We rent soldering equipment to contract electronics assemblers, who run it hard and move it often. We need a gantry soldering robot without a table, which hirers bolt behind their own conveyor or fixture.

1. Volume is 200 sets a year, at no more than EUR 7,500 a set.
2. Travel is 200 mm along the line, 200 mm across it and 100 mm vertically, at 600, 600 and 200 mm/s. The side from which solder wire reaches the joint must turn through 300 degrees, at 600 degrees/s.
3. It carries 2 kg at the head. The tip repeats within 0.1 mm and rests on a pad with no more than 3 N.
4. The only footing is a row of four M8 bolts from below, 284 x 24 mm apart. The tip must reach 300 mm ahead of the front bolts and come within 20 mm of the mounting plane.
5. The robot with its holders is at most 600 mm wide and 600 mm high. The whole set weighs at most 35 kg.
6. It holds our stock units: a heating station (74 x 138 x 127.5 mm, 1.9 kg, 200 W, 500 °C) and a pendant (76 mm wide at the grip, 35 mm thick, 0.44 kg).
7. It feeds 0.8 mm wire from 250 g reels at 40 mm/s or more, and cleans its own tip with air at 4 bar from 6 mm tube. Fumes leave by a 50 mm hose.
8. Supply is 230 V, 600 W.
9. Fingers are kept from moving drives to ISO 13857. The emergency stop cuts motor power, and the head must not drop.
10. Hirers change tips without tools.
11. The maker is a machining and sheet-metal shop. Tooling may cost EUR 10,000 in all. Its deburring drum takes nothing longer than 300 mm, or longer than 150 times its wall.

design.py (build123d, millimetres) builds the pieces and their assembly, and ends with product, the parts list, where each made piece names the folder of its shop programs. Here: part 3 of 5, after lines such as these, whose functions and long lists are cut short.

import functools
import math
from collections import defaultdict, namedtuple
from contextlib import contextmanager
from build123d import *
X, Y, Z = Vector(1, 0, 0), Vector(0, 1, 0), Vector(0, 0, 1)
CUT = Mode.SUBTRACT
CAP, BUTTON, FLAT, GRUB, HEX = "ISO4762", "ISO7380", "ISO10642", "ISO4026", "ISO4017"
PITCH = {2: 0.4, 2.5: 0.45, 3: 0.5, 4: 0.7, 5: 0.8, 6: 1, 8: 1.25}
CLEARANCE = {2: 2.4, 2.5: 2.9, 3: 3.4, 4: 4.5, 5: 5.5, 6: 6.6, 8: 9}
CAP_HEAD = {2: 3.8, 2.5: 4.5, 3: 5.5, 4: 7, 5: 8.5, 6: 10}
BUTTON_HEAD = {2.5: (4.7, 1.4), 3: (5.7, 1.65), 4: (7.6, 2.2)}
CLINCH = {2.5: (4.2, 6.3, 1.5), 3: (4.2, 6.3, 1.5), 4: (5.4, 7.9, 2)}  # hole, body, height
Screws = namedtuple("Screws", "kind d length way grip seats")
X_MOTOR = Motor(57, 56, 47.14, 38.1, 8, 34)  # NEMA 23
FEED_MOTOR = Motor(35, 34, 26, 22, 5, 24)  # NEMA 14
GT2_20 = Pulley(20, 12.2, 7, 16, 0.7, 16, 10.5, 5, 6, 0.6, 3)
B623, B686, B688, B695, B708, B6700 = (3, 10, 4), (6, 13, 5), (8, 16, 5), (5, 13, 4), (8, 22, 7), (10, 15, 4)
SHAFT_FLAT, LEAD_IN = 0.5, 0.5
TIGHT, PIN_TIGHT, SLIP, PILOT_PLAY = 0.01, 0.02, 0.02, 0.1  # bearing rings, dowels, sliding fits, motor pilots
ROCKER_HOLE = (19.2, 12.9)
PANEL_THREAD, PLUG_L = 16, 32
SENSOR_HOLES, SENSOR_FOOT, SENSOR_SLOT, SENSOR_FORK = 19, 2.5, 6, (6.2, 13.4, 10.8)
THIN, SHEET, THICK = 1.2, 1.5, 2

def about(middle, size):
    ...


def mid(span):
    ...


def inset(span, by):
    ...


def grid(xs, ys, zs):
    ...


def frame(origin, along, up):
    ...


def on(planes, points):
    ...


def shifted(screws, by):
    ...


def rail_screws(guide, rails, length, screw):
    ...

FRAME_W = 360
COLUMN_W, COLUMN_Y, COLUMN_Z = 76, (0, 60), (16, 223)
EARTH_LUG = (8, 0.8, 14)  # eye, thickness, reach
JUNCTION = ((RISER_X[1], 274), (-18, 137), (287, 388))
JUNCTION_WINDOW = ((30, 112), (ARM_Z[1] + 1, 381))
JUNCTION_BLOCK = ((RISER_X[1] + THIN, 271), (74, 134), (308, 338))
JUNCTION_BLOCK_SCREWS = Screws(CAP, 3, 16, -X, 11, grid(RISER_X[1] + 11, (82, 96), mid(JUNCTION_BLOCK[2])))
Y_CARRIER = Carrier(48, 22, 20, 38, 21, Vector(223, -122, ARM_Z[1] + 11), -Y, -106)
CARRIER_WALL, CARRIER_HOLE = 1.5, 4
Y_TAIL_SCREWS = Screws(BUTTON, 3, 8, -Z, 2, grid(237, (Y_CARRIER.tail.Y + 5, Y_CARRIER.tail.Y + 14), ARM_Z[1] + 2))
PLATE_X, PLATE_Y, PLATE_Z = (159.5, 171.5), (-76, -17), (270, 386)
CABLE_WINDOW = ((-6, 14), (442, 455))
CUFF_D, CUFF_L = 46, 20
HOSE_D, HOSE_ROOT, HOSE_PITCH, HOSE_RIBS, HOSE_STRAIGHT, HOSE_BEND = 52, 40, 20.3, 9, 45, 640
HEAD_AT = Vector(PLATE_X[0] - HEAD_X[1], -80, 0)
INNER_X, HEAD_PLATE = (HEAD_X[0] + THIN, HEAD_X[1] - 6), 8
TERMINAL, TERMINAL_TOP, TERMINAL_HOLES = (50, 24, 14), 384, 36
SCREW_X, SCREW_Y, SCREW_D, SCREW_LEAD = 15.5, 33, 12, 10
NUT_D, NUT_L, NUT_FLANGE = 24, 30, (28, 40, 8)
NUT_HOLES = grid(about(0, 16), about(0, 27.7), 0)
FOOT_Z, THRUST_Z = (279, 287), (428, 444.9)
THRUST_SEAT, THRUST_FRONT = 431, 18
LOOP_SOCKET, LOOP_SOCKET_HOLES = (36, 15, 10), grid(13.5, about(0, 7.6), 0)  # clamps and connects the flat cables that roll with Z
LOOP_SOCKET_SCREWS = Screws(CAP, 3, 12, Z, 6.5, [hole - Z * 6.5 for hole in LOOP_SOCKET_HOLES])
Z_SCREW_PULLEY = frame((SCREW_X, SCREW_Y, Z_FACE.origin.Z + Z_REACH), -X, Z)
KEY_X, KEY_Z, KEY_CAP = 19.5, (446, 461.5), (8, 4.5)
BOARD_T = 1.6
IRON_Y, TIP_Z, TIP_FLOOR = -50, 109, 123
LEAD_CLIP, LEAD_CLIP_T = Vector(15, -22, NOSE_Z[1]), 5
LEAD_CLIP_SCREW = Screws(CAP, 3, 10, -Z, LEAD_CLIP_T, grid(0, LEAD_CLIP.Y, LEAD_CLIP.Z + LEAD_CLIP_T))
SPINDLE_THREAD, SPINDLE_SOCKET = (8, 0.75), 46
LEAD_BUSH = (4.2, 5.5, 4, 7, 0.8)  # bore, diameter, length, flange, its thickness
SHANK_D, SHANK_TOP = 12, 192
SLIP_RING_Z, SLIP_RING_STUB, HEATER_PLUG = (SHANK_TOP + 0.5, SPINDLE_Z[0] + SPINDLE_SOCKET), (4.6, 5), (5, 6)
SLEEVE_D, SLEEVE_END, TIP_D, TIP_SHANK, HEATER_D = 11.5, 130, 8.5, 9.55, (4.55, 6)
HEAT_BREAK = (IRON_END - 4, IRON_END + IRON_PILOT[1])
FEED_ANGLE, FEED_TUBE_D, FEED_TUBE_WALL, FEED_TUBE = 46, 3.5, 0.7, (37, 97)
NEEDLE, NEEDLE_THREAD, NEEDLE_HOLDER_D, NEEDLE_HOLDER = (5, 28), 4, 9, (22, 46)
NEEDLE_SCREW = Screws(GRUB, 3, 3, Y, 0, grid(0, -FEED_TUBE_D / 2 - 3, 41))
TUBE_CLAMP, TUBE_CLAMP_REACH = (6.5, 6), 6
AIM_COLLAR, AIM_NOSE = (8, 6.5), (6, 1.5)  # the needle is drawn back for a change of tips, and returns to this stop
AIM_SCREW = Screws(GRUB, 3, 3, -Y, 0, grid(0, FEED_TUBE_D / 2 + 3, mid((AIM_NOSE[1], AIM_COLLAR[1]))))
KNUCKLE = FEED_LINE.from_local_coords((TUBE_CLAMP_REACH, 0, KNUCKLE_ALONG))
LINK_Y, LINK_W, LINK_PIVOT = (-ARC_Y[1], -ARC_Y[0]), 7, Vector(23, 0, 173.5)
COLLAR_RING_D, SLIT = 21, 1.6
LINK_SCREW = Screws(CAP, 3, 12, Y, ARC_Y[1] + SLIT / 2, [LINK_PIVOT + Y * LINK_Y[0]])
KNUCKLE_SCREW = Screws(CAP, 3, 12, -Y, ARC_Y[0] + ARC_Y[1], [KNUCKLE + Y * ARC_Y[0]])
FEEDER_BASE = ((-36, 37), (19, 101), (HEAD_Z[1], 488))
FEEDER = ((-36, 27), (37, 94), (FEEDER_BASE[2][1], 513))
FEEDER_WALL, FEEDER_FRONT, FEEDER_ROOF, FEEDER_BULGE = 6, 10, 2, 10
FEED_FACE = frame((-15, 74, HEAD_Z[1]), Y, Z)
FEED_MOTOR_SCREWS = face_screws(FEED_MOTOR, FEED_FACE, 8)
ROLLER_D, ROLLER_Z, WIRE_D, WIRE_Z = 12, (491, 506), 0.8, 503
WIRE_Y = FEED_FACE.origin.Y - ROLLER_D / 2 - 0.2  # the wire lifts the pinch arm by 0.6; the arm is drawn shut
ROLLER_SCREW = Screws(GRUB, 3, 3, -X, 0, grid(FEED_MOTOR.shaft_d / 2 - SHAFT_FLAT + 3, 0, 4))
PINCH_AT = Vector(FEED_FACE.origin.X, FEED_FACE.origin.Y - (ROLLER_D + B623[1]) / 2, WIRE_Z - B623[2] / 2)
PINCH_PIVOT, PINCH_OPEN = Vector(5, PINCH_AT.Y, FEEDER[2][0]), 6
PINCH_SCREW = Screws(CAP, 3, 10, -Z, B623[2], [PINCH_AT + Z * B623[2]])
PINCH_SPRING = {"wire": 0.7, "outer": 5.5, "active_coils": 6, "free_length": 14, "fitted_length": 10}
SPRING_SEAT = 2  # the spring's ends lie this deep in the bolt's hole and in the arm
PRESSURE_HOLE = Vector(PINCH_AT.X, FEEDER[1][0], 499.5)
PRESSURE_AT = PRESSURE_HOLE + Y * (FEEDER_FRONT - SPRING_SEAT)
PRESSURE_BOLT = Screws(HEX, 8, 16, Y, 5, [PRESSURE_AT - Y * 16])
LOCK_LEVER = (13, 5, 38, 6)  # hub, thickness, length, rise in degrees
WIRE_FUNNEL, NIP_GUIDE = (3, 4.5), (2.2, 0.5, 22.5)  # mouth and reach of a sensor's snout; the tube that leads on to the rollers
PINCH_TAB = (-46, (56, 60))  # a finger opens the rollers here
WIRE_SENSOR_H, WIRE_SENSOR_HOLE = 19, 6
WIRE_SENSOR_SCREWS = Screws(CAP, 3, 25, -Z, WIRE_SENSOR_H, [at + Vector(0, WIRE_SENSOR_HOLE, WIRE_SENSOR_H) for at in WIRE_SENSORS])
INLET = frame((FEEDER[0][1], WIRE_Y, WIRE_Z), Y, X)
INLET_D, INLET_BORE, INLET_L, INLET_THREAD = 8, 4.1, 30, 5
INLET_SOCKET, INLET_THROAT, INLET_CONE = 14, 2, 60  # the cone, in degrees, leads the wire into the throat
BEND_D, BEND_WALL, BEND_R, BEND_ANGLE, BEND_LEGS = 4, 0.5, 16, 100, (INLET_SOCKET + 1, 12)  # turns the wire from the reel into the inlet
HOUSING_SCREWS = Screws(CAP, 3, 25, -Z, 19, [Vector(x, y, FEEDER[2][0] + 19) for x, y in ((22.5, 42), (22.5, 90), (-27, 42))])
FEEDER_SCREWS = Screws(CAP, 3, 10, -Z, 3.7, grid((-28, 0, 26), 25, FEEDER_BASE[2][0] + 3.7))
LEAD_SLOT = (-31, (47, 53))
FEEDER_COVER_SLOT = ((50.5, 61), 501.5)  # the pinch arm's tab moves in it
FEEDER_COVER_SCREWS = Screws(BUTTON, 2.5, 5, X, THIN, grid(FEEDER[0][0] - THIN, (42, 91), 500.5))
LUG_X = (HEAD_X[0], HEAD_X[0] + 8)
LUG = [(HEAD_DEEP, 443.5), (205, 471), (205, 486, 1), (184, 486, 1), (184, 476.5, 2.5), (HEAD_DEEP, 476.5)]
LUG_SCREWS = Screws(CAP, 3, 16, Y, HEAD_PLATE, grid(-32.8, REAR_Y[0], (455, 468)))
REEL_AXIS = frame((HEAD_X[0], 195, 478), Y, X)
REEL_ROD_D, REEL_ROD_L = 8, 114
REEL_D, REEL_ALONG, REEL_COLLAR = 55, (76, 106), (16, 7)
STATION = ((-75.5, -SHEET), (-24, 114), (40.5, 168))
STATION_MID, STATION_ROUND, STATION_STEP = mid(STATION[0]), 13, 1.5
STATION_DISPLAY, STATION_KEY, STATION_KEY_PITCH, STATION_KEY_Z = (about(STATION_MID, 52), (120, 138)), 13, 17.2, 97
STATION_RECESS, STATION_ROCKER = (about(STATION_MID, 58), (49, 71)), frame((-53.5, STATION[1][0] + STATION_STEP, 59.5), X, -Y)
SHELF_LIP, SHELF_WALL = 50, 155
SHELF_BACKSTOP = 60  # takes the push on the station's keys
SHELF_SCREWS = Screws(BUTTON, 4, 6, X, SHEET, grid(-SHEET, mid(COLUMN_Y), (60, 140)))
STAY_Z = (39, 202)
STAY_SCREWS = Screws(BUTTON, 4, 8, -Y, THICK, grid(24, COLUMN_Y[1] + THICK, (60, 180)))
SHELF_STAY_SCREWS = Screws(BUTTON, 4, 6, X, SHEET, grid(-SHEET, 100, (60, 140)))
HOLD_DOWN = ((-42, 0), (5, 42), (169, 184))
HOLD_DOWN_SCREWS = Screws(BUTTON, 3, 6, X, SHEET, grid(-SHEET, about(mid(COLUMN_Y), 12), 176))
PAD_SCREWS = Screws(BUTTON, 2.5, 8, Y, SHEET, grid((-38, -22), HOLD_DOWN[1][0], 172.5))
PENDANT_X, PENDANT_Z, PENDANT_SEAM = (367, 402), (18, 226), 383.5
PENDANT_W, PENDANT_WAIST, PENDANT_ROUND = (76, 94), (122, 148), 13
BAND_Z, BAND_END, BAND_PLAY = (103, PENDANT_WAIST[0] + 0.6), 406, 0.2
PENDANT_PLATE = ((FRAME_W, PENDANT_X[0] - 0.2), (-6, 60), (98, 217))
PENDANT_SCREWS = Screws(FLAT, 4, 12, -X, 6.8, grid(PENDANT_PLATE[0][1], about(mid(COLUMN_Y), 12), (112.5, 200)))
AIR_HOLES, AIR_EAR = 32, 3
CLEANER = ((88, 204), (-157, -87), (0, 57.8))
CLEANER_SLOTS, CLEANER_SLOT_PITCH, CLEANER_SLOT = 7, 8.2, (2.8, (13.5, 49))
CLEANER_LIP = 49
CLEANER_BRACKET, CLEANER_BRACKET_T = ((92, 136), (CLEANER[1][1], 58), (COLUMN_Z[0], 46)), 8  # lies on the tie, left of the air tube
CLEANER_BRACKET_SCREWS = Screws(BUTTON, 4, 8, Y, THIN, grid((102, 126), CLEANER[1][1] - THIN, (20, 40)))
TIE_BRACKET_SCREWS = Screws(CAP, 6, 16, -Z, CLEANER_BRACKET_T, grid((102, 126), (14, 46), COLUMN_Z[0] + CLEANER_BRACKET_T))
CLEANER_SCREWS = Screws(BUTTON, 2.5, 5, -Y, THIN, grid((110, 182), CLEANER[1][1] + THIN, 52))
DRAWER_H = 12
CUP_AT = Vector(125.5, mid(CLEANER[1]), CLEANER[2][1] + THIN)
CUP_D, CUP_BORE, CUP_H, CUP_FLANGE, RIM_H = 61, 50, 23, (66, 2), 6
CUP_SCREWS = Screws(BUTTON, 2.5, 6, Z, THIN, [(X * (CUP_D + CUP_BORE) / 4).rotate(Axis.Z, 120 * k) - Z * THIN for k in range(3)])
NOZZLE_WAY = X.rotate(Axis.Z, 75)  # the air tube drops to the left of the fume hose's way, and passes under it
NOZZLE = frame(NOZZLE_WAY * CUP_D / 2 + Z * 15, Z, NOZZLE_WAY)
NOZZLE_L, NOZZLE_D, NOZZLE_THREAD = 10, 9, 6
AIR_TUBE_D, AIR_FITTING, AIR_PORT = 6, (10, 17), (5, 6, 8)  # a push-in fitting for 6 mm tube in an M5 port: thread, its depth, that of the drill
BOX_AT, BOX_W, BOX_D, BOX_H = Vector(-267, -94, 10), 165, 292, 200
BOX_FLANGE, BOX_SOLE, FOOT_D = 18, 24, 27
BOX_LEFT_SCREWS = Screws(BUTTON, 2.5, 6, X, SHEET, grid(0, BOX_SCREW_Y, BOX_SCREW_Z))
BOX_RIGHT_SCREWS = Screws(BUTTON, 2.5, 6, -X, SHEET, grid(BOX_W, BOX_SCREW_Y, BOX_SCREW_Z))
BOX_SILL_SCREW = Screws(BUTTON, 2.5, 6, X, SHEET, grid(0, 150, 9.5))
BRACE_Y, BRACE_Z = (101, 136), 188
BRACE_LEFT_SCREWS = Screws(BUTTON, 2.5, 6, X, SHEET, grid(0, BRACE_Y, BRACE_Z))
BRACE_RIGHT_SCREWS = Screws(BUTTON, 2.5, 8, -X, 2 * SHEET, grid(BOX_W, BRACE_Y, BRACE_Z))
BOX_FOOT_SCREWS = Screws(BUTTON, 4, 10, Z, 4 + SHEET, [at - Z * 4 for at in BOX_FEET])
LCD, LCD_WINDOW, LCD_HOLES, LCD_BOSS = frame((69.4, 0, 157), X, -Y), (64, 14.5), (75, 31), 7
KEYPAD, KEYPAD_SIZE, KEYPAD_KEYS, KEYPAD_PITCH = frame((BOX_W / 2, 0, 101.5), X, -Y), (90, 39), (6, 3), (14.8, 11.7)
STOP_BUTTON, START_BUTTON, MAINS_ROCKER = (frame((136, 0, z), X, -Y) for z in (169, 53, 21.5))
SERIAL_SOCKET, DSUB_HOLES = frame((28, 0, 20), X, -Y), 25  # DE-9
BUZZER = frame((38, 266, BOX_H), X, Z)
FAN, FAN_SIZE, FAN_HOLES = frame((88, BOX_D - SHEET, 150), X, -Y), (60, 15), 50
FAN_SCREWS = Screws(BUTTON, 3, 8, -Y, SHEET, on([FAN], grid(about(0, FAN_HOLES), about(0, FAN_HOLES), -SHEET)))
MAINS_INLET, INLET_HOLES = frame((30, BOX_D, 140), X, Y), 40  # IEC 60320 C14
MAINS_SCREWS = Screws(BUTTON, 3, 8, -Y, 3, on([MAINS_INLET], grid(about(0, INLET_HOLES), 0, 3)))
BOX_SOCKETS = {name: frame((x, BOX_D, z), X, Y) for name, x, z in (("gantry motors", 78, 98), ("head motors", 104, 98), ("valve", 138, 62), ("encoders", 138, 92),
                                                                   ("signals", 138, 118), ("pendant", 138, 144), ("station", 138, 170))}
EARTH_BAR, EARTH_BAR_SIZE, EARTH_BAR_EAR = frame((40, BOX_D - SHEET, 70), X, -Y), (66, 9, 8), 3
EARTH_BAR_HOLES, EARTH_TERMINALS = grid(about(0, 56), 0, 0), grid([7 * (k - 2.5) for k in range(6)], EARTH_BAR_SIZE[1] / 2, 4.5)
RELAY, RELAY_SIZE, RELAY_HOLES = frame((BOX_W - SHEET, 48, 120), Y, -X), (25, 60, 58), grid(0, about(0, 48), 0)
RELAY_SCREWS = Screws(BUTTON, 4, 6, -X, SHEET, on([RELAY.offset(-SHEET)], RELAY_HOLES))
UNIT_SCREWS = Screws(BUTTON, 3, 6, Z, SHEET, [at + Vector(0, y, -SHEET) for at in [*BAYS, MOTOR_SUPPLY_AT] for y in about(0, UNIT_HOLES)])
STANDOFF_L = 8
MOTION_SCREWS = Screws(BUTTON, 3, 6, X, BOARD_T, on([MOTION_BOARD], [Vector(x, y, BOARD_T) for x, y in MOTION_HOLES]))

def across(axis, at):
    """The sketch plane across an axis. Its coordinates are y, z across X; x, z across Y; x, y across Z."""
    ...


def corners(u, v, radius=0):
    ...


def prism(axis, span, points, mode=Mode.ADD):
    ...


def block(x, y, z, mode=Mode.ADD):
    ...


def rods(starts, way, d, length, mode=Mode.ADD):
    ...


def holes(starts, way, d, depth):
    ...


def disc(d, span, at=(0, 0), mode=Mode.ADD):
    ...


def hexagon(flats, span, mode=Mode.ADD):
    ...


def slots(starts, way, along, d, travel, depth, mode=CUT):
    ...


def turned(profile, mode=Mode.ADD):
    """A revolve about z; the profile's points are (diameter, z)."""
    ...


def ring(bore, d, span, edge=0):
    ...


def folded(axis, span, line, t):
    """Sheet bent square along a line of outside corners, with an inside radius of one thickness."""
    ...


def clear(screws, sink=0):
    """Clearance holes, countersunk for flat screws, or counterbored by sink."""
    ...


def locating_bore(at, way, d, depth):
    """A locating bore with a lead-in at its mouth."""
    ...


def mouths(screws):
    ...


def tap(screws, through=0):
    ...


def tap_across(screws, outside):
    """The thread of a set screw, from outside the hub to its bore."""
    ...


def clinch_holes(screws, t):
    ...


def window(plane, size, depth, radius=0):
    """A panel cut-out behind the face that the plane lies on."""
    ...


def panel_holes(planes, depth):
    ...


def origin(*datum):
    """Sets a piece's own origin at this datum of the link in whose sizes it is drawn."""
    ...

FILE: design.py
@origin(LINK_PIVOT.X, LINK_Y[0], LINK_PIVOT.Z)
def make_needle_link():
    reach = KNUCKLE - LINK_PIVOT
    with BuildPart() as link:
        slots([(KNUCKLE + LINK_PIVOT) / 2 + Y * LINK_Y[0]], Y, reach, LINK_W, reach.length, LINK_Y[1] - LINK_Y[0], Mode.ADD)
        clear(LINK_SCREW)
        clear(KNUCKLE_SCREW)
    return link.part


def make_tube_clamp():
    x, z = (-TUBE_CLAMP[0] / 2, TUBE_CLAMP_REACH + 3.5), about(0, TUBE_CLAMP[1])
    with BuildPart() as clamp:
        prism(Z, z, corners(x, about(0, TUBE_CLAMP[0]), 0.8))
        disc(FEED_TUBE_D + SLIP, z, mode=CUT)
        block((0, x[1]), about(0, SLIT), z, CUT)
        holes([(TUBE_CLAMP_REACH, x[0], 0)], Y, 3.2, TUBE_CLAMP[0])
    return clamp.part


@origin(0, 0, FEED_TUBE[0])
def make_feed_tube():
    with BuildPart() as tube:
        ring(FEED_TUBE_D - 2 * FEED_TUBE_WALL, FEED_TUBE_D, FEED_TUBE)
    return tube.part


def make_aim_collar():
    bore, (d, length), (nose_d, nose) = FEED_TUBE_D + 0.1, AIM_COLLAR, AIM_NOSE
    with BuildPart() as collar:
        turned([(bore, 0), (nose_d, 0), (nose_d, nose), (d, nose), (d, length), (bore, length)])
        tap_across(AIM_SCREW, 1)
    return collar.part


@origin(0, 0, NEEDLE_HOLDER[0])
def make_needle_holder():
    (low, top), d, socket = NEEDLE_HOLDER, NEEDLE_HOLDER_D, FEED_TUBE_D + 0.1
    with BuildPart() as holder:
        turned([(NEEDLE_THREAD, low), (d - 2, low), (d, low + 1), (d, top - 1), (d - 2, top), (socket, top), (socket, FEED_TUBE[0]),
                (3.3, FEED_TUBE[0]), (3.3, NEEDLE[1] + 1.5), (NEEDLE_THREAD, NEEDLE[1] + 1.5)])
        tap_across(NEEDLE_SCREW, 1)
    return holder.part


# ================================================================ wire feeder and reel


@origin(*FEED_FACE.origin)
def make_feeder_base():
    x, y, z = FEEDER_BASE
    with BuildPart() as base:
        prism(Z, z, corners(x, y, 1))
        prism(Z, z, corners((x[0] - 5, LEAD_SLOT[0]), LEAD_SLOT[1], 2.5), CUT)
        locating_bore(FEED_FACE.origin, Z, FEED_MOTOR.pilot + PILOT_PLAY, 7)
        clear(FEED_MOTOR_SCREWS, sink=4)
        tap(HOUSING_SCREWS, through=7)
        clear(FEEDER_SCREWS, sink=4)
        tap(WIRE_SENSOR_SCREWS, through=7)
        holes([PINCH_PIVOT], -Z, 3, 7)
    return base.part


@origin(0, FEEDER[1][0], FEEDER[2][0])
def make_feeder_housing():
    x, y, z = FEEDER
    with BuildPart() as housing:
        with BuildSketch(across(X, x[0])):
            with BuildLine():
                Polyline((y[1], z[0]), (y[0], z[0]), (y[0], z[1]), (y[1], z[1]))
                ThreePointArc((y[1], z[1]), (y[1] + FEEDER_BULGE, mid(z)), (y[1], z[0]))
            make_face()
        extrude(amount=x[1] - x[0], dir=X)
        prism(Z, (z[0], z[1] - FEEDER_ROOF), corners((x[0] - 10, x[1] - FEEDER_WALL), (y[0] + FEEDER_FRONT, y[1] - FEEDER_WALL), 4.5), CUT)
        holes([PRESSURE_HOLE], Y, PRESSURE_BOLT.d, FEEDER_FRONT)
        holes([INLET.origin], -X, INLET_THREAD, FEEDER_WALL)
        holes([PINCH_PIVOT], Z, 4.2, 30)
        clear(HOUSING_SCREWS, sink=6)
        tap(FEEDER_COVER_SCREWS)
    return housing.part


@origin(FEEDER[0][0], FEEDER[1][0], FEEDER[2][0])
def make_feeder_cover():
    """Keeps fingers from the rollers; the wire's tube and the pinch arm's tab pass through it."""
    x, (_, y, z), (slot_y, slot_top) = (FEEDER[0][0] - THIN, FEEDER[0][0]), FEEDER, FEEDER_COVER_SLOT
    with BuildPart() as cover:
        prism(X, x, corners(y, z, 1))
        prism(X, x, corners(slot_y, (z[0] - 5, slot_top), 1), CUT)
        holes([(x[0], WIRE_Y, WIRE_Z)], X, 6, THIN)
        clear(FEEDER_COVER_SCREWS)
    return cover.part


def make_feed_roller():
    """Knurled where the wire runs, so that it bites."""
    with BuildPart() as roller:
        ring(FEED_MOTOR.shaft_d + SLIP, ROLLER_D, (0, ROLLER_Z[1] - ROLLER_Z[0]), 0.3)
        tap_across(ROLLER_SCREW, 2)
    return roller.part


@origin(*PINCH_PIVOT)
def make_pinch_arm():
    pivot, roller, low, top = (PINCH_PIVOT.X, PINCH_PIVOT.Y), (PINCH_AT.X, PINCH_AT.Y), FEEDER[2][0], PINCH_AT.Z - 1
    seat, toe, y = PRESSURE_AT.Y + PINCH_SPRING["fitted_length"] - SPRING_SEAT, (-29, 50.5), about(PINCH_AT.Y, 8)
    tab, tab_y = PINCH_TAB
    with BuildPart() as arm:
        prism(Z, (low, top), [(pivot[0], y[1]), (roller[0] - 5, y[1]), (toe[0] + 4, tab_y[1], 4.5), (tab, tab_y[1], 1.5), (tab, tab_y[0], 1.5), (toe[0], tab_y[0], 3.2),
                              toe, (toe[0] + 3, toe[1]), (toe[0] + 6, seat, 4.5), (roller[0] + 5, seat), (pivot[0], y[0])])
        block(about(roller[0], 10), (seat, seat + 4), (top, top + 4))
        holes([PRESSURE_AT], Y, PINCH_SPRING["outer"] + 0.3, PINCH_SPRING["fitted_length"])
        disc(8, (low, top), pivot)
        disc(6.6, (top, FEEDER[2][1] - FEEDER_ROOF - 0.2), pivot)
        disc(5, (top, PINCH_AT.Z), roller)
        holes([PINCH_PIVOT], Z, 4 + SLIP, 30)
        tap(PINCH_SCREW)
    return arm.part


def make_lock_lever():
    """A jam nut with a handle, which locks the pressure bolt."""
    hub, thickness, length, _ = LOCK_LEVER
    with BuildPart() as lever:
        disc(hub, (0, thickness))
        prism(Z, (0, thickness), [(0, -2.7), (length, -2.3, 2), (length, 2.3, 2), (0, 2.7)])
        disc(PRESSURE_BOLT.d, (0, thickness), mode=CUT)
    return lever.part


def make_wire_inlet():
    end, floor, mouth = -FEEDER_WALL, INLET_L - INLET_SOCKET, BEND_D - BEND_WALL
    cone = (mouth - INLET_THROAT) / 2 / math.tan(math.radians(INLET_CONE / 2))
    with BuildPart() as inlet:
        turned([(INLET_THROAT, end), (4, end), (INLET_THREAD, end + 0.5), (INLET_THREAD, -1.5), (3.9, -1.5), (3.9, 0), (INLET_D, 0), (INLET_D, INLET_L - 1), (INLET_D - 2, INLET_L),
                (INLET_BORE, INLET_L), (INLET_BORE, floor), (mouth, floor), (INLET_THROAT, floor - cone)])
    return inlet.part


def make_wire_bend():
    with BuildPart() as tube:
        with BuildLine():
            leg = Line((0, 0), (BEND_LEGS[0], 0))
            turn = JernArc(leg @ 1, leg % 1, BEND_R, BEND_ANGLE)
            PolarLine(turn @ 1, BEND_LEGS[1], BEND_ANGLE)
        with BuildSketch(Plane.YZ):
            Circle(BEND_D / 2)
            Circle(BEND_D / 2 - BEND_WALL, mode=CUT)
        sweep()
    return tube.part


def make_nip_guide():
    d, wall, length = NIP_GUIDE
    with BuildPart() as tube:
        ring(d - 2 * wall, d, (0, length))
    return tube.part


@origin(*REEL_AXIS.origin)
def make_reel_lug():
    with BuildPart() as lug:
        prism(X, LUG_X, LUG)
        holes([REEL_AXIS.origin], X, REEL_ROD_D + SLIP, 8)
        holes([REEL_AXIS.origin + X * 4], Z, 3, 10)
        tap(LUG_SCREWS)
    return lug.part


def make_reel_rod():
    with BuildPart() as rod:
        disc(REEL_ROD_D, (0, REEL_ROD_L))
    return rod.part


# ================================================================ holders for station and pendant


@origin(0, 0, STATION[2][0])
def make_station_shelf():
    x, y, z = STATION
    under, (front, rear) = z[0] - SHEET, inset(y, -2 * SHEET)
    with BuildPart() as shelf:
        folded(Y, inset(y, 0.5), [(x[0] - 2 * SHEET, SHELF_LIP), (x[0] - 2 * SHEET, under), (0, under), (0, SHELF_WALL)], SHEET)
        folded(X, (x[0] + 0.5, -2 * SHEET - 0.5), [(front, SHELF_LIP), (front, under), (rear, under), (rear, SHELF_BACKSTOP)], SHEET)
        block((x[0] - 2 * SHEET, 0), (front, front + SHEET), (z[0] + 2, SHELF_LIP))
        clear(SHELF_SCREWS)
        clear(SHELF_STAY_SCREWS)
    return shelf.part


@origin(0, COLUMN_Y[1], STAY_Z[0])
def make_shelf_stay():
    with BuildPart() as stay:
        folded(Z, STAY_Z, [(0, STATION[1][1]), (0, COLUMN_Y[1]), (34, COLUMN_Y[1])], THICK)
        clear(STAY_SCREWS)
        clinch_holes(SHELF_STAY_SCREWS, THICK)
    return stay.part


@origin(0, HOLD_DOWN[1][0], HOLD_DOWN[2][0])
def make_station_clamp():
    x, y, z = HOLD_DOWN
    with BuildPart() as clamp:
        folded(Z, z, [(x[0], y[0]), (x[1], y[0]), (x[1], y[1])], SHEET)
        slots([seat + Z * 3.5 for seat in PAD_SCREWS.seats], Y, Z, CLEARANCE[2.5], 7, SHEET)
        clear(HOLD_DOWN_SCREWS)
    return clamp.part


@origin(HOLD_DOWN[0][0], HOLD_DOWN[1][0] + SHEET, STATION[2][1])
def make_clamp_pad():
    front = HOLD_DOWN[1][0] + SHEET
    with BuildPart() as pad:
        block((HOLD_DOWN[0][0], -8), (front, front + 8), (STATION[2][1], STATION[2][1] + 9))
        tap(PAD_SCREWS, through=8)
    return pad.part


@origin(FRAME_W, mid(COLUMN_Y), PENDANT_PLATE[2][0])
def make_pendant_plate():
    x, y, z = PENDANT_PLATE
    with BuildPart() as plate:
        prism(X, x, corners(y, z, 3))
        block((x[0], x[0] + THICK), y, inset(BAND_Z, -0.2), CUT)
        clear(PENDANT_SCREWS)
    return plate.part


@origin(FRAME_W, mid(COLUMN_Y), BAND_Z[0])
def make_pendant_band():
    y, lip = about(mid(COLUMN_Y), PENDANT_W[0] + 2 * (BAND_PLAY + THICK)), 10
    with BuildPart() as band:
        folded(Z, BAND_Z, [(BAND_END, y[0] + lip), (BAND_END, y[0]), (FRAME_W, y[0]), (FRAME_W, y[1]), (BAND_END, y[1]), (BAND_END, y[1] - lip)], THICK)
        clear(PENDANT_SCREWS)
    return band.part


# ================================================================ tip cleaner


@origin(mid(CLEANER[0]), mid(CLEANER[1]), 0)
def make_cleaner_box():
    (x, y, z), bend, (slot_w, slot_z) = CLEANER, 2 * THIN, CLEANER_SLOT
    with BuildPart() as box:
        folded(X, (x[0] + bend, x[1]), [(y[0], z[1]), (y[0], 0), (y[1], 0), (y[1], z[1])], THIN)
        folded(Y, inset(y, bend + 0.4), [(x[0], z[1]), (x[0], 0), (mid(x), 0)], THIN)
        block((x[0], x[0] + THIN), inset(y, THIN + 0.2), (bend + 0.4, z[1]))
        for wall in inset(y, THIN / 2):
            block((x[0], x[0] + bend), about(wall, THIN), (bend + 0.4, z[1]))
        with Locations(*grid(x[0], [mid(y) + CLEANER_SLOT_PITCH * (k - CLEANER_SLOTS // 2) for k in range(CLEANER_SLOTS)], mid(slot_z))):
            Box(2 * THIN, slot_w, slot_z[1] - slot_z[0], mode=CUT)
        clinch_holes(CLEANER_SCREWS, THIN)
        clear(CLEANER_BRACKET_SCREWS)
    return box.part


@origin(*CUP_AT)
def make_cleaner_lid():
    (x, y, _), top = CLEANER, CUP_AT.Z
    with BuildPart() as lid:
        folded(X, (x[0], x[1] - 1), [(y[0], top), (y[1] + THIN, top), (y[1] + THIN, CLEANER_LIP - 1)], THIN)
        folded(Y, (y[0], y[1] - THIN - 0.4), [(x[0], top), (x[1] + 2, top), (x[1] + 2, CLEANER_LIP)], THIN)
        holes([CUP_AT], -Z, CUP_BORE - 2, THIN)
        clear(shifted(CUP_SCREWS, CUP_AT))
        clear(CLEANER_SCREWS)
    return lid.part


@origin(mid(CLEANER_BRACKET[0]), 0, COLUMN_Z[0])
def make_cleaner_bracket():
    x, y, z = CLEANER_BRACKET
    top, face = z[0] + CLEANER_BRACKET_T, y[0] + CLEANER_BRACKET_T
    with BuildPart() as bracket:
        prism(X, x, [(y[0], z[0]), (y[1], z[0]), (y[1], top), (face, top, 3), (face, z[1]), (y[0], z[1])])
        clear(TIE_BRACKET_SCREWS)
        tap(CLEANER_BRACKET_SCREWS)
    return bracket.part


@origin(CLEANER[0][1], mid(CLEANER[1]), THIN)
def make_dross_drawer():
    x, y = (CLEANER[0][0] + 3, CLEANER[0][1]), inset(CLEANER[1], THIN + 0.3)
    with BuildPart() as drawer:
        folded(X, inset(x, 2 * THIN + 0.3), [(y[0], DRAWER_H), (y[0], THIN), (y[1], THIN), (y[1], DRAWER_H)], THIN)
        folded(Y, inset(y, 2 * THIN + 0.3), [(x[0], DRAWER_H), (x[0], THIN), (x[1], THIN), (x[1], CLEANER_LIP - 1)], THIN)
        slots([(x[1], mid(y), 38)], -X, Y, 10, 14, THIN)
    return drawer.part


def make_cleaner_cup():
    with BuildPart() as cup:
        turned([(CUP_BORE, 0), (CUP_FLANGE[0], 0), CUP_FLANGE, (CUP_D, CUP_FLANGE[1]), (CUP_D, CUP_H), (CUP_BORE + 1, CUP_H), (CUP_BORE, CUP_H - 0.5)])
        tap(CUP_SCREWS)
        holes([NOZZLE.origin], -NOZZLE_WAY, NOZZLE_THREAD, 8)
    return cup.part


def make_cup_rim():
    spigot, throat = CUP_BORE + 0.09, 42
    with BuildPart() as rim:
        turned([(throat, -4), (spigot - 1, -4), (spigot, -3), (spigot, 0), (CUP_D, 0), (CUP_D, RIM_H - 0.5), (CUP_D - 1, RIM_H), (CUP_D - 7, RIM_H), (throat, 0)])
    return rim.part


def make_air_nozzle():
    end, bore, (port, deep, drilled) = -12, 2, AIR_PORT
    core = port - PITCH[port]
    with BuildPart() as nozzle:
        turned([(bore, end), (3.6, end), (4.6, -7), (NOZZLE_THREAD, -6.3), (NOZZLE_THREAD, -1.5), (4.7, -1.5), (4.7, 0), (NOZZLE_D, 0), (NOZZLE_D, NOZZLE_L),
                (port, NOZZLE_L), (port, NOZZLE_L - deep), (core, NOZZLE_L - deep), (core, NOZZLE_L - drilled), (bore, NOZZLE_L - drilled)])
    return nozzle.part


# ================================================================ control box


def make_box_chassis():
    with BuildPart() as chassis:
        folded(Y, (0, BOX_D), [(4 * SHEET, 0), (BOX_W, 0), (BOX_W, BOX_H)], SHEET)
        folded(Y, inset((0, BOX_D), BOX_SOLE + 1), [(SHEET, BOX_FLANGE), (SHEET, 0), (BOX_W / 2, 0)], SHEET)
        for screws in (BOX_RIGHT_SCREWS, BRACE_RIGHT_SCREWS, BOX_FOOT_SCREWS, UNIT_SCREWS, RELAY_SCREWS):
            clear(screws)
        clinch_holes(BOX_SILL_SCREW, SHEET)
        clinch_holes(MOTION_SCREWS, STANDOFF_L)
        slots(grid(BOX_W, [50 + 10 * k for k in range(12)], 45), -X, Z, 4, 40, SHEET)  # air inlet
    return chassis.part


def make_box_cover():
    right = BOX_W - SHEET
    with BuildPart() as cover:
        folded(Y, (0, BOX_D), [(0, 0), (0, BOX_H), (right - 0.2, BOX_H)], SHEET)
        block((right - 3 * SHEET, right), inset((0, BOX_D), BOX_FLANGE + 0.5), (0, BOX_H), CUT)
        folded(Y, inset((0, BOX_D), BOX_FLANGE + 2), [(BOX_W / 2, BOX_H), (right, BOX_H), (right, BOX_H - BOX_FLANGE)], SHEET)
        for screws in (BOX_LEFT_SCREWS, BOX_SILL_SCREW, BRACE_LEFT_SCREWS, BRACE_RIGHT_SCREWS):
            clear(screws)
        panel_holes([BUZZER], SHEET)
    return cover.part


def box_end(y, inward):
    """An end panel, with a flange on each side and a sole that the feet's screws hold."""
    x, bend = inset((0, BOX_W), SHEET), 2 * SHEET
    folded(Z, (SHEET + bend + 0.5, BOX_H - bend), [(x[0], y + inward * BOX_FLANGE), (x[0], y), (x[1], y), (x[1], y + inward * BOX_FLANGE)], SHEET)
    folded(X, inset(x, bend + 0.5), [(y, BOX_H - SHEET - 0.2), (y, SHEET), (y + inward * BOX_SOLE, SHEET)], SHEET)
    for screws in (BOX_LEFT_SCREWS, BOX_RIGHT_SCREWS, BOX_FOOT_SCREWS):
        clinch_holes(screws, SHEET)


def make_box_front():
    with BuildPart() as front:
        box_end(0, 1)
        window(LCD, [size + 0.4 for size in LCD_WINDOW], SHEET)
        window(KEYPAD, (28, 4), SHEET, 1)  # for the keypad's tail
        window(MAINS_ROCKER, ROCKER_HOLE, SHEET)
        window(SERIAL_SOCKET, (18, 10), SHEET, 1)
        holes(on([SERIAL_SOCKET], grid(about(0, DSUB_HOLES), 0, 0)), Y, 3.2, SHEET)
        panel_holes([STOP_BUTTON, START_BUTTON], SHEET)
    return front.part


@origin(0, BOX_D, 0)
def make_box_rear():
    with BuildPart() as rear:
        box_end(BOX_D, -1)
        for k in range(-3, 4):
            slots([FAN.origin + Z * 7 * k], Y, X, 4, round(2 * math.sqrt(25**2 - (7 * k) ** 2)), SHEET)
        window(MAINS_INLET, (28, 32), SHEET, 1)
        panel_holes(list(BOX_SOCKETS.values()), SHEET)
        clear(FAN_SCREWS)
        clinch_holes(MAINS_SCREWS, SHEET)
    return rear.part


@origin(0, mid(BRACE_Y), BRACE_Z)
def make_box_brace():
    x, z = (SHEET, BOX_W - 2 * SHEET), (BRACE_Z - 7, BOX_H - 2 * SHEET)
    with BuildPart() as brace:
        folded(Y, inset(BRACE_Y, -9), [(x[0], z[0]), (x[0], z[1]), (x[1], z[1]), (x[1], z[0])], SHEET)
        clinch_holes(BRACE_LEFT_SCREWS, SHEET)
        clinch_holes(BRACE_RIGHT_SCREWS, SHEET)
    return brace.part


# ================================================================ standard parts


def make_screw(kind, d, length):
    with BuildPart() as screw:
        disc(d, (-length, 0))
        top = 0
        if kind == CAP:
            top = d
            disc(CAP_HEAD[d], (0, top))
        elif kind == BUTTON:
            head, top = BUTTON_HEAD[d]
            turned([(0, 0), (head, 0), (head, top / 6), (0.9 * head, 0.4 * top), (0.5 * head, top), (0, top)])
        elif kind == FLAT:
            turned([(0, 0), (2.24 * d, 0), (0, -1.12 * d)])
        if kind == HEX:
            hexagon(13, (0, 5.3))
        else:
            hexagon(d / 2, (top - d / 3, top), CUT)
    return screw.part


def make_dowel(d, length):
    with BuildPart() as dowel:
        disc(d, (0, length))
    return dowel.part


def make_nut(d, flats, height):
    with BuildPart() as nut:
        hexagon(flats, (0, height))
        disc(d, (0, height), mode=CUT)
    return nut.part


def make_ring(bore, d, length):
    with BuildPart() as sleeve:
        ring(bore, d, (0, length))
    return sleeve.part


def make_clinch_nut(d):
    shank, body, height = CLINCH[d]
    with BuildPart() as nut:
        turned([(d, -0.9), (shank, -0.9), (shank, 0), (body, 0), (body, height), (d, height)])
    return nut.part


def race(bearing):
    return round(bearing[0] + 0.32 * (bearing[1] - bearing[0]), 1)


def make_inner_ring(bearing):
    return make_ring(bearing[0], race(bearing), bearing[2])


def make_outer_ring(bearing):
    return make_ring(race(bearing) + 0.5, *bearing[1:])


def make_spring(spring):
    return make_ring(spring["outer"] - 2 * spring["wire"], spring["outer"], spring["fitted_length"])


def make_thumb_screw(length, head):
    with BuildPart() as screw:
        disc(3, (-length, 0))
        ring(0, 7.5, (0, head), 0.5)
    return screw.part


def make_pivot_screw():
    height = FEEDER[2][1] - FEEDER[2][0]
    with BuildPart() as screw:
        disc(3, (-5, 0))
        disc(3.96, (0, height + 0.2))
        ring(0, 7, (height + 0.2, height + 11), 0.5)
    return screw.part


def make_bumper(size):
    d, height, stud, length = size
    with BuildPart() as bumper:
        disc(stud, (-length, 0))
        turned([(0, 0), (d, 0), (d - 1, height), (0, height)])
    return bumper.part


def make_thumb_nut():
    with BuildPart() as nut:
        turned([(3, 0), (6, 0), (6, 0.5), (12, 0.5), (12, 3), (3, 3)])
    return nut.part


# ================================================================ guides, motors and belts


def rail_section(guide, span, play, mode):
    w, h, groove = guide.rail_w / 2 + play, guide.rail_h + play, (0.55 * guide.rail_h + play, 0.8 * guide.rail_h - play)
    side = [(w, 0), (w, groove[0]), (w - 1, groove[0]), (w - 1, groove[1]), (w, groove[1]), (w, h)]
    prism(X, span, side + [(-y, z) for y, z in side[::-1]], mode)


def make_rail(guide, length):
    with BuildPart() as rail:
        rail_section(guide, about(0, length), 0, Mode.ADD)
        clear(rail_screws(guide, [Plane.XY], length, 0), sink=guide.sink)
    return rail.part


def block_holes(guide):
    return grid(about(0, guide.along), about(0, guide.across), guide.height)


def make_block(guide):
    seal = 0.18 * guide.length
    with BuildPart() as runner:
        block(inset(about(0, guide.length), seal), about(0, guide.width), (guide.gap, guide.height))
        block(about(0, guide.length), about(0, guide.width - 1), (guide.gap, guide.height - 0.5))
        rail_section(guide, about(0, guide.length), 0.03, CUT)
        holes(block_holes(guide), -Z, 3, guide.thread)
    return runner.part


def motor_holes(motor):
    return grid(about(0, motor.holes), about(0, motor.holes), 0)


def make_motor(motor, tail=None):
    """A hybrid stepper; tail is a brake or encoder on its rear."""
    side = about(0, motor.size)
    with BuildPart() as stator:
        prism(Z, (-motor.length, 0), corners(side, side, 4.5))
        disc(motor.pilot, (0, 1.6))
        if tail:
            disc(tail[0], (-motor.length - tail[1], -motor.length))
        if motor.size == X_MOTOR.size:
            holes(motor_holes(motor), -Z, 5.1, 5)
            with Locations(*grid(side, side, -5)):
                Box(19, 19, motor.length - 5, align=(Align.CENTER, Align.CENTER, Align.MAX), mode=CUT)
        else:
            holes(motor_holes(motor), -Z, 3, 4.5)
        disc(motor.shaft_d + 0.06, (3 - motor.length, 2), mode=CUT)
        disc(motor.size / 2 + 0.5, (8 - motor.length, -8), mode=CUT)
    return stator.part


def shaft_flat(d, span):
    block((d / 2 - SHAFT_FLAT, d), about(0, d), span, CUT)


def make_rotor(motor, journal=0):
    with BuildPart() as rotor:
        disc(motor.shaft_d, (3.1 - motor.length, motor.shaft - journal))
        disc(motor.size / 2, (9 - motor.length, -9))
        shaft_flat(motor.shaft_d, (3, motor.shaft - journal))
        if journal:
            disc(motor.shaft_d - SLIP, (motor.shaft - journal, motor.shaft))
    return rotor.part


def hub_screw(pulley):
    length = pulley.screw + 1
    return Screws(GRUB, pulley.screw, length, -X, 0, grid(pulley.bore / 2 - SHAFT_FLAT + length, 0, -(pulley.hub + pulley.width / 2 + pulley.flange) / 2))


def tooth_gaps(pulley):
    pitch = math.pi * pulley.d / pulley.teeth
    with PolarLocations(pulley.d / 2 - pitch / 12, pulley.teeth):
        Cylinder(0.3 * pitch, pulley.width, mode=CUT)


def make_pulley(pulley):
    face = about(0, pulley.width)
    with BuildPart() as wheel:
        disc(pulley.d, face)
        tooth_gaps(pulley)
        if pulley.flange:
            disc(pulley.flange_d, (face[1], face[1] + pulley.flange))
            disc(pulley.flange_d, (face[0] - pulley.flange, face[0]))
            disc(pulley.hub_d, (-pulley.hub, face[0]))
            tap_across(hub_screw(pulley), 3)
        else:
            disc(pulley.hub_d, (face[1], face[0] + pulley.hub))
        disc(pulley.bore, about(0, 2 * pulley.hub), mode=CUT)
    return wheel.part


def make_belt(first, second, distance):
    lean = math.asin((second.d - first.d) / 2 / distance)
    with BuildPart() as belt:
        with BuildSketch():
            for out, mode in ((first.belt_t, Mode.ADD), (0, CUT)):
                a, b = first.d / 2 + out, second.d / 2 + out
                p, q = (-a * math.sin(lean), a * math.cos(lean)), (distance - b * math.sin(lean), b * math.cos(lean))
                with BuildLine():
                    Line(p, q)
                    ThreePointArc(q, (distance + b, 0), (q[0], -q[1]))
                    Line((q[0], -q[1]), (p[0], -p[1]))
                    ThreePointArc((p[0], -p[1]), (-a, 0), p)
                make_face(mode=mode)
        extrude(amount=first.belt_w / 2, both=True)
    return belt.part


def make_ball_screw():
    end, top = THRUST_SEAT + 2 * B708[2] + 6, Z_SCREW_PULLEY.origin.Z + 5
    with BuildPart() as screw:
        disc(B686[0], (FOOT_Z[0] + 1, FOOT_Z[1] + 1))
        disc(SCREW_D, (FOOT_Z[1] + 1, THRUST_SEAT))
        disc(B708[0], (THRUST_SEAT, end))
        disc(GT2_20.bore, (end, top))
        shaft_flat(GT2_20.bore, (end + 1, top))
    return screw.part


def make_ball_nut():
    with BuildPart() as nut:
        disc(NUT_FLANGE[1], (0, NUT_FLANGE[2]))
        block(about(0, NUT_FLANGE[0]), about(0, NUT_FLANGE[1] + 2), (0, NUT_FLANGE[2]), Mode.INTERSECT)
        disc(NUT_D, (NUT_FLANGE[2] - NUT_L, 0))
        disc(SCREW_D + 0.06, about(0, 2 * NUT_L), mode=CUT)
        holes(NUT_HOLES, Z, CLEARANCE[4], NUT_FLANGE[2])
    return nut.part


def make_home_sensor():
    thickness, width, height = SENSOR_FORK
    with BuildPart() as sensor:
        slots([(0, 0, 0)], Z, Y, thickness, SENSOR_HOLES, SENSOR_FOOT, Mode.ADD)
        block(about(0, thickness), about(0, width), (0, height))
        block(about(0, thickness), about(0, SENSOR_SLOT), (3.2, height), CUT)
        holes(grid(0, about(0, SENSOR_HOLES), 0), Z, 3.3, SENSOR_FOOT)
    return sensor.part


def lining(walls, opening):
    """A rubber lining round an opening, with a lip on each side."""
    for span, less, mode in ((walls, 0, Mode.ADD), ((walls[0] - 1, walls[0]), -0.8, Mode.ADD), ((walls[1], walls[1] + 1), -0.8, Mode.ADD), (inset(walls, -1), 1, CUT)):
        prism(X, span, corners(inset(opening[0], less), inset(opening[1], less), 5 - less), mode)


@origin(JUNCTION[0][0], mid(JUNCTION_WINDOW[0]), mid(JUNCTION_WINDOW[1]))
def make_edge_trim():
    with BuildPart() as trim:
        lining((JUNCTION[0][0], JUNCTION[0][0] + THIN), JUNCTION_WINDOW)
    return trim.part

@origin(PLATE_X[0], mid(CABLE_WINDOW[0]), mid(CABLE_WINDOW[1]))
def make_grommet():
    with BuildPart() as grommet:
        lining((HEAD_AT.X + INNER_X[1], PLATE_X[0] + THICK), CABLE_WINDOW)
    return grommet.part


def make_terminal_block():
    with BuildPart() as terminal:
        block(about(0, TERMINAL[0]), about(0, TERMINAL[1]), (0, TERMINAL[2]))
        holes(grid(about(0, TERMINAL_HOLES), 0, 0), Z, CLEARANCE[3], TERMINAL[2])
    return terminal.part


@origin(*[mid(span) for span in JUNCTION_BLOCK])
def make_junction_block():
    with BuildPart() as junction:
        block(*JUNCTION_BLOCK)
        clear(JUNCTION_BLOCK_SCREWS, sink=8)
    return junction.part


def make_loop_socket():
    with BuildPart() as socket:
        block(about(0, LOOP_SOCKET[0]), about(0, LOOP_SOCKET[1]), (-LOOP_SOCKET[2], 0))
        clear(LOOP_SOCKET_SCREWS, sink=4)
    return socket.part


def make_wire_sensor():
    (mouth, reach), (d, wall, _), line = WIRE_FUNNEL, NIP_GUIDE, Z * (WIRE_Z - FEEDER[2][0])
    with BuildPart() as sensor:
        block(about(0, 6), (-3.2, WIRE_SENSOR_HOLE + 3.5), (0, WIRE_SENSOR_H))
        rods([line + X * 3], X, mouth + 1, reach)
        with Locations(Plane(origin=line + X * (3 + reach), z_dir=-X)):
            Cone(mouth / 2, d / 2 - wall, reach, align=(Align.CENTER, Align.CENTER, Align.MIN), mode=CUT)
        holes([line - X * 3], X, d - 2 * wall, 6)
        holes([line - X * 3], X, d + 0.05, 2)
        disc(3.3, (0, WIRE_SENSOR_H), (0, WIRE_SENSOR_HOLE), CUT)
    return sensor.part


# ================================================================ cable carriers


def carrier_pins(carrier, travel=0):
    """The pins (along, up) of a carrier that rolls through a half circle, with its moving end carried on by travel."""
    r, pitch = carrier.radius, carrier.pitch

    def halve(low, high, too_far):
        for _ in range(32):
            low, high = (low, mid((low, high))) if too_far(mid((low, high))) else (mid((low, high)), high)
        return low

    def pins(straight):
        def point(s):
            turn = min(max((s - straight) / r, 0), math.pi)
            return (min(s, straight) + r * math.sin(turn) - max(s - straight - math.pi * r, 0), r - r * math.cos(turn))
        run = [0]
        for _ in range(carrier.links):
            run.append(halve(run[-1] + pitch, run[-1] + 1.1 * pitch, lambda s: math.dist(point(s), point(run[-1])) > pitch))
        return [point(s) for s in run]

    return pins(halve(0, carrier.links * pitch - math.pi * r, lambda straight: pins(straight)[-1][0] > carrier.end + travel))


def carrier_bends(carrier, travel=0):
    pins = carrier_pins(carrier, travel)
    angles = [math.degrees(math.atan2(abs(b[1] - a[1]), b[0] - a[0])) for a, b in zip(pins, pins[1:])]
    return [b - a for a, b in zip(angles, angles[1:])]


def carrier_limit(carrier):
    return math.ceil(2 * math.degrees(math.asin(carrier.pitch / 2 / carrier.radius))) + 1


def carrier_frames(carrier):
    pins = [carrier.tail + carrier.way * along + Z * up for along, up in carrier_pins(carrier)]
    return [frame(a, b - a, carrier.way.cross(Z).cross(b - a)) for a, b in zip(pins, pins[1:])]


def carrier_holes(carrier, last):
    return grid(carrier.pitch - CARRIER_HOLE if last else CARRIER_HOLE, about(0, carrier.width - 6), carrier.height / 2)


def make_carrier_link(carrier, first=False, last=False):
    """A closed link: its flush ears and their pins take the round nose of the link before it."""
    p, h, wall, gap, pin = carrier.pitch, carrier.height / 2, CARRIER_WALL, 0.2, 4
    y, relief = about(0, carrier.width), h * math.tan(math.radians(carrier_limit(carrier) / 2))
    with BuildPart() as link:
        prism(Y, y, [(gap, -h), (p - gap, -h), (p - gap, 0), (p - gap - relief * (not last), h), (gap + relief * (not first), h), (gap, 0)])
        if not first:
            holes([(0, y[0], 0)], Y, 2 * (h - wall), carrier.width)
            rods(grid(0, (y[0], y[1] - wall), 0), Y, 2 * h, wall)
            rods([(0, y[0], 0)], Y, pin, carrier.width)
        if not last:
            holes(grid(p, (y[0], y[1] - wall - gap), 0), Y, 2 * (h + gap), wall + gap)
            rods([(p, y[0] + wall + gap, 0)], Y, 2 * (h - wall - gap), carrier.width - 2 * (wall + gap))
            holes([(p, y[0], 0)], Y, pin + gap, carrier.width)
        room = inset(y, 5.3 if first or last else 3.5)
        block((-p, 2 * p), room, about(0, carrier.height - 6.4), CUT)
        block((p, 2 * p), room, (0, h), CUT)
        if first and carrier is Y_CARRIER:
            tab = on([Plane(carrier_frames(carrier)[0].location.inverse())], Y_TAIL_SCREWS.seats)
            block((1 - p, gap), (tab[0].Y - 5, tab[0].Y + 5), (-h, Y_TAIL_SCREWS.grip - h))
            holes(tab, -Z, CLEARANCE[3], Y_TAIL_SCREWS.grip)
        elif first or last:
            holes(carrier_holes(carrier, last), -Z, 3, carrier.height)
        if last and carrier is Y_CARRIER:
            prism(Y, y, [(2, -h), (p - gap, -h), (p - gap, -h - 7)])
    return link.part


# ================================================================ bought units of the tool, hose and reel


def make_heater():
    """The coil on its core; the sprung thermocouple at its end presses on the floor of the tip."""
    with BuildPart() as heater:
        disc(2.5, (TIP_FLOOR, TIP_FLOOR + 1))
        disc(HEATER_D[0], (TIP_FLOOR + 1, HEAT_BREAK[0]))
    return heater.part


def heater_plug(play, mode):
    """Round, with a key along one side."""
    d, span = HEATER_PLUG[0] + play, (SLIP_RING_Z[0], SLIP_RING_Z[0] + HEATER_PLUG[1])
    disc(d, span, mode=mode)
    block((0, d / 2 + 0.35), about(0, 1 + play), span, mode)


def make_heater_stem():
    with BuildPart() as stem:
        disc(HEATER_D[1] - 0.2, (HEAT_BREAK[1], SLIP_RING_Z[0]))
        heater_plug(0, Mode.ADD)
    return stem.part


def make_slip_ring():
    with BuildPart() as capsule:
        disc(SHANK_D - 0.04, SLIP_RING_Z)
        heater_plug(SLIP, CUT)
        holes([Z * SLIP_RING_Z[1]], -Z, SLIP_RING_STUB[0] + 0.06, SLIP_RING_STUB[1] + 0.1)
    return capsule.part


def make_lead_bush():
    bore, d, length, flange, t = LEAD_BUSH
    with BuildPart() as bush:
        turned([(bore, -length), (d, -length), (d, 0), (flange, 0), (flange, t), (bore + t, t), (bore, 0)])
    return bush.part


def make_lead_clip():
    screw, = mouths(LEAD_CLIP_SCREW)
    with BuildPart() as clip:
        slots([(screw + LEAD_CLIP) / 2], Z, X, 7, LEAD_CLIP.X, LEAD_CLIP_T, Mode.ADD)
        holes([LEAD_CLIP], Z, CHAIN_CABLE, LEAD_CLIP_T)
        slots([LEAD_CLIP + X * 2], Z, X, CHAIN_CABLE - 1, 4, LEAD_CLIP_T)
        clear(LEAD_CLIP_SCREW)
    return clip.part


def make_spindle_nut():
    with BuildPart() as nut:
        ring(SPINDLE_THREAD[0], 11.5, (0, 4.5), 0.3)
        with Locations((5.75, 0, 3), (-5.75, 0, 3)):
            Box(1.5, 12, 3, mode=CUT)
    return nut.part


def make_needle():
    (end, top), hub = NEEDLE, NEEDLE_HOLDER[0]
    with BuildPart() as needle:
        turned([(1, end), (1.5, end), (3, end + 10), (6.5, hub - 3), (6.5, hub), (NEEDLE_THREAD, hub), (NEEDLE_THREAD, top), (2.2, top), (2.2, hub), (1, hub - 2)])
    return needle.part


def hose_section(run):
    turn = max(run - HOSE_STRAIGHT, 0) / HOSE_BEND
    return frame((HOSE_BEND * (1 - math.cos(turn)), 0, -min(run, HOSE_STRAIGHT) - HOSE_BEND * math.sin(turn)), Y, (math.sin(turn), 0, -math.cos(turn)))


def make_hose():
    wall, steps, end = 1.5, 4, HOSE_RIBS * HOSE_PITCH
    with BuildPart() as hose:
        for k in range(HOSE_RIBS * steps + 1):
            with BuildSketch(hose_section(k * HOSE_PITCH / steps)):
                Circle((CUFF_D + 2, HOSE_ROOT, CUFF_D + 2, HOSE_D)[k % steps] / 2)
        loft()
        disc(CUFF_D, (0, CUFF_L))
        for run in (-CUFF_L, HOSE_STRAIGHT, 90, 135, end - 6, end + 1):
            with BuildSketch(hose_section(run)):
                Circle((CUFF_D if run > end else HOSE_ROOT) / 2 - wall)
        loft(ruled=True, mode=CUT)
    return hose.part


def make_reel():
    length, flange, coil = REEL_ALONG[1] - REEL_ALONG[0], 2, REEL_D - 7
    with BuildPart() as reel:
        ring(REEL_ROD_D + 0.3, REEL_D, (0, length))
        turned(corners((coil, REEL_D), (flange, length - flange)), CUT)
    return reel.part


def collar_screw():
    return Screws(GRUB, 3, 4, -X, 0, grid(REEL_ROD_D / 2 + 4, 0, REEL_COLLAR[1] / 2))


def make_reel_collar():
    with BuildPart() as collar:
        ring(REEL_ROD_D + 0.04, REEL_COLLAR[0], (0, REEL_COLLAR[1]), 0.4)
        tap_across(collar_screw(), 1)
    return collar.part


def make_feed_key():
    with BuildPart() as key:
        block(about(0, 6), about(0, 6), (0, 3.5))
        prism(Z, (3.5, 10.5), corners(about(0, KEY_CAP[0]), about(0, KEY_CAP[1]), 0.5))
    return key.part


def make_rocker():
    with BuildPart() as rocker:
        block(about(0, 7.8), about(0, 4.8), (-17.1, -11))
        block(about(0, 19), about(0, 12.7), (-11, 0))
        block(about(0, 21), about(0, 15), (0, 2))
        prism(Y, about(0, 10), [(-8.3, 2), (8.3, 2), (8.3, 3.1), (-8.3, 5.1)])
    return rocker.part


# ================================================================ station, pendant and air units


@origin(STATION_MID, STATION[1][0], STATION[2][0])
def make_station():
    (x, y, z), speaker = STATION, -26
    with BuildPart() as case:
        prism(X, x, [(y[0], z[0]), (y[1], z[0]), (y[1], z[1], 4), (y[0], z[1], STATION_ROUND)])
        block(STATION_DISPLAY[0], (y[0], y[0] + STATION_STEP), STATION_DISPLAY[1], CUT)
        block(STATION_RECESS[0], (y[0], y[0] + STATION_STEP), STATION_RECESS[1], CUT)
        block(x, (y[0], y[0] + STATION_STEP), about(STATION_KEY_Z, STATION_KEY + 2), CUT)
        for k, length in enumerate((8, 12, 12, 8)):
            slots([(speaker, y[0], 54 + 4.2 * k)], Y, X, 2.2, length, 6)
        block((x[1] - SHEET, x[1]), y, (z[0], z[0] + SHEET), CUT)
        window(STATION_ROCKER, ROCKER_HOLE, 18)
        for level in {seat.Z for seat in SHELF_SCREWS.seats}:
            block((x[1] - 3, x[1]), (y[0] + 20, y[1]), (z[0], level + 6), CUT)
    return case.part


def make_pane(width, height, thickness):
    with BuildPart() as pane:
        prism(Z, (0, thickness), corners(about(0, width), about(0, height), 0.8))
    return pane.part


def pendant_half(x):
    (narrow, wide), (low, top), waist, r = [about(mid(COLUMN_Y), w) for w in PENDANT_W], PENDANT_Z, PENDANT_WAIST, PENDANT_ROUND
    prism(X, x, [(narrow[0], low, r), (narrow[1], low, r), (narrow[1], waist[0]), (wide[1], waist[1], 30), (wide[1], top, r), (wide[0], top, r), (wide[0], waist[1], 30), (narrow[0], waist[0])])


@origin(PENDANT_SEAM, mid(COLUMN_Y), PENDANT_Z[0])
def make_pendant_back():
    with BuildPart() as shell:
        pendant_half((PENDANT_X[0], PENDANT_SEAM))
        fillet(shell.faces().sort_by(Axis.X)[0].edges(), 3)
        chamfer(shell.faces().sort_by(Axis.X)[-1].edges(), 0.5)
    return shell.part


@origin(PENDANT_SEAM, mid(COLUMN_Y), PENDANT_Z[0])
def make_pendant_front():
    with BuildPart() as shell:
        pendant_half((PENDANT_SEAM, PENDANT_X[1]))
        fillet(shell.faces().sort_by(Axis.X)[-1].edges(), 3)
        chamfer(shell.faces().sort_by(Axis.X)[0].edges(), 0.5)
    return shell.part


def make_keypad(size, keys, pitch):
    with BuildPart() as keypad:
        prism(Z, (0, 0.8), corners(about(0, size[0]), about(0, size[1]), 0.8))
        with BuildSketch():
            with GridLocations(*pitch, *keys):
                RectangleRounded(9.5, 7.5, 0.8)
        extrude(amount=2.4)
    return keypad.part


def air_bracket():
    block(about(0, AIR_HOLES + 10), (0, AIR_EAR), about(0, 14))
    holes(grid(about(0, AIR_HOLES), 0, 0), Y, CLEARANCE[4], AIR_EAR)


def make_air_valve():
    with BuildPart() as valve:
        air_bracket()
        block(about(0, 22), (0, 22), about(0, 28))
        rods([(0, 22, 0)], Y, 20, 24)
        disc(10, about(0, 48), (0, 11))
        disc(6, about(0, 48), (0, 11), CUT)
    return valve.part


def make_air_fitting():
    (d, length), port, bore = AIR_FITTING, AIR_PORT[0], 2.5
    with BuildPart() as fitting:
        turned([(bore, -port), (port, -port), (port, 0), (d, 0), (d, length), (AIR_TUBE_D, length), (AIR_TUBE_D, 3), (bore, 3)])
    return fitting.part


def make_air_regulator():
    with BuildPart() as regulator:
        air_bracket()
        block(about(0, 22), (0, 48), about(0, 24))
        disc(26, (-58, -12), (0, 34))
        disc(20, (12, 38), (0, 34))
        disc(10, about(0, 44), (0, 11))
        disc(6, about(0, 44), (0, 11), CUT)
    return regulator.part


# ================================================================ bought units of the control box


def make_foot():
    with BuildPart() as foot:
        turned([(CLEARANCE[4], 0), (FOOT_D + 1, 0), (FOOT_D, -BOX_AT.Z, 1.5), (11, -BOX_AT.Z), (11, -4), (CLEARANCE[4], -4)])
    return foot.part


def make_earth_lug():
    eye, t, reach = EARTH_LUG
    with BuildPart() as lug:
        ring(4.3, eye, (0, t))
        block((3, reach), about(0, 4), (0, t))
        rods([(reach, 0, 2.4)], -X, 4.4, 6)
    return lug.part


def make_earth_bar():
    length, width, height = EARTH_BAR_SIZE
    with BuildPart() as bar:
        block(about(0, length), about(0, width), (0, EARTH_BAR_EAR))
        block(about(0, length - 24), about(0, width), (0, height))
        holes(EARTH_BAR_HOLES, Z, CLEARANCE[4], EARTH_BAR_EAR)
        holes(EARTH_TERMINALS, -Y, 3, width)
        rods([(at.X, 0, height) for at in EARTH_TERMINALS], Z, 5, 2.5)
    return bar.part


def make_stop_relay():
    with BuildPart() as relay:
        block(about(0, RELAY_SIZE[0]), about(0, RELAY_SIZE[1]), (0, RELAY_SIZE[2]))
        holes(RELAY_HOLES, Z, RELAY_SCREWS.d, 6)
    return relay.part


def make_lcd():
    board = -SHEET - LCD_BOSS
    with BuildPart() as lcd:
        block(about(0, 80), about(0, 36), (board - BOARD_T, board))
        block(about(0, 68), about(0, 24), (board, -SHEET - 0.1))
        block(about(0, LCD_WINDOW[0]), about(0, LCD_WINDOW[1]), (board, -0.2))
        holes(grid(about(0, LCD_HOLES[0]), about(0, LCD_HOLES[1]), board), -Z, CLEARANCE[2.5], BOARD_T)
    return lcd.part


def make_panel_unit(bezel, height, depth):
    """A 16 mm panel part: bezel in front, thread and body behind."""
    with BuildPart() as unit:
        turned([(0, height), (bezel - 0.6, height), (bezel, height - 0.3), (bezel, 0), (PANEL_THREAD, 0), (PANEL_THREAD, -10), (14, -10), (14, -depth), (0, -depth)])
    return unit.part


def make_mushroom():
    with BuildPart() as head:
        turned([(0, 0), (19, 0), (19, 7), (24, 7), (24, 15, 2.5), (0, 16)])
    return head.part


def make_plug():
    with BuildPart() as plug:
        turned([(0, 0), (18.5, 0), (18.5, 8), (15, 8), (15, 22), (11, 30), (0, 30)])
    return plug.part


def make_dsub():
    with BuildPart() as socket:
        block(about(0, 31), about(0, 12.5), (-SHEET - 4, -SHEET))
        prism(Z, (-SHEET, 4.5), [(-7.3, -4.2, 2), (7.3, -4.2, 2), (8.7, 4.2, 2), (-8.7, 4.2, 2)])
        holes([(2.77 * (k - (count - 1) / 2), y, 4.5) for count, y in ((5, 1.4), (4, -1.4)) for k in range(count)], -Z, 1.2, 4)
        holes(grid(about(0, DSUB_HOLES), 0, -SHEET), -Z, 3, 4)
    return socket.part
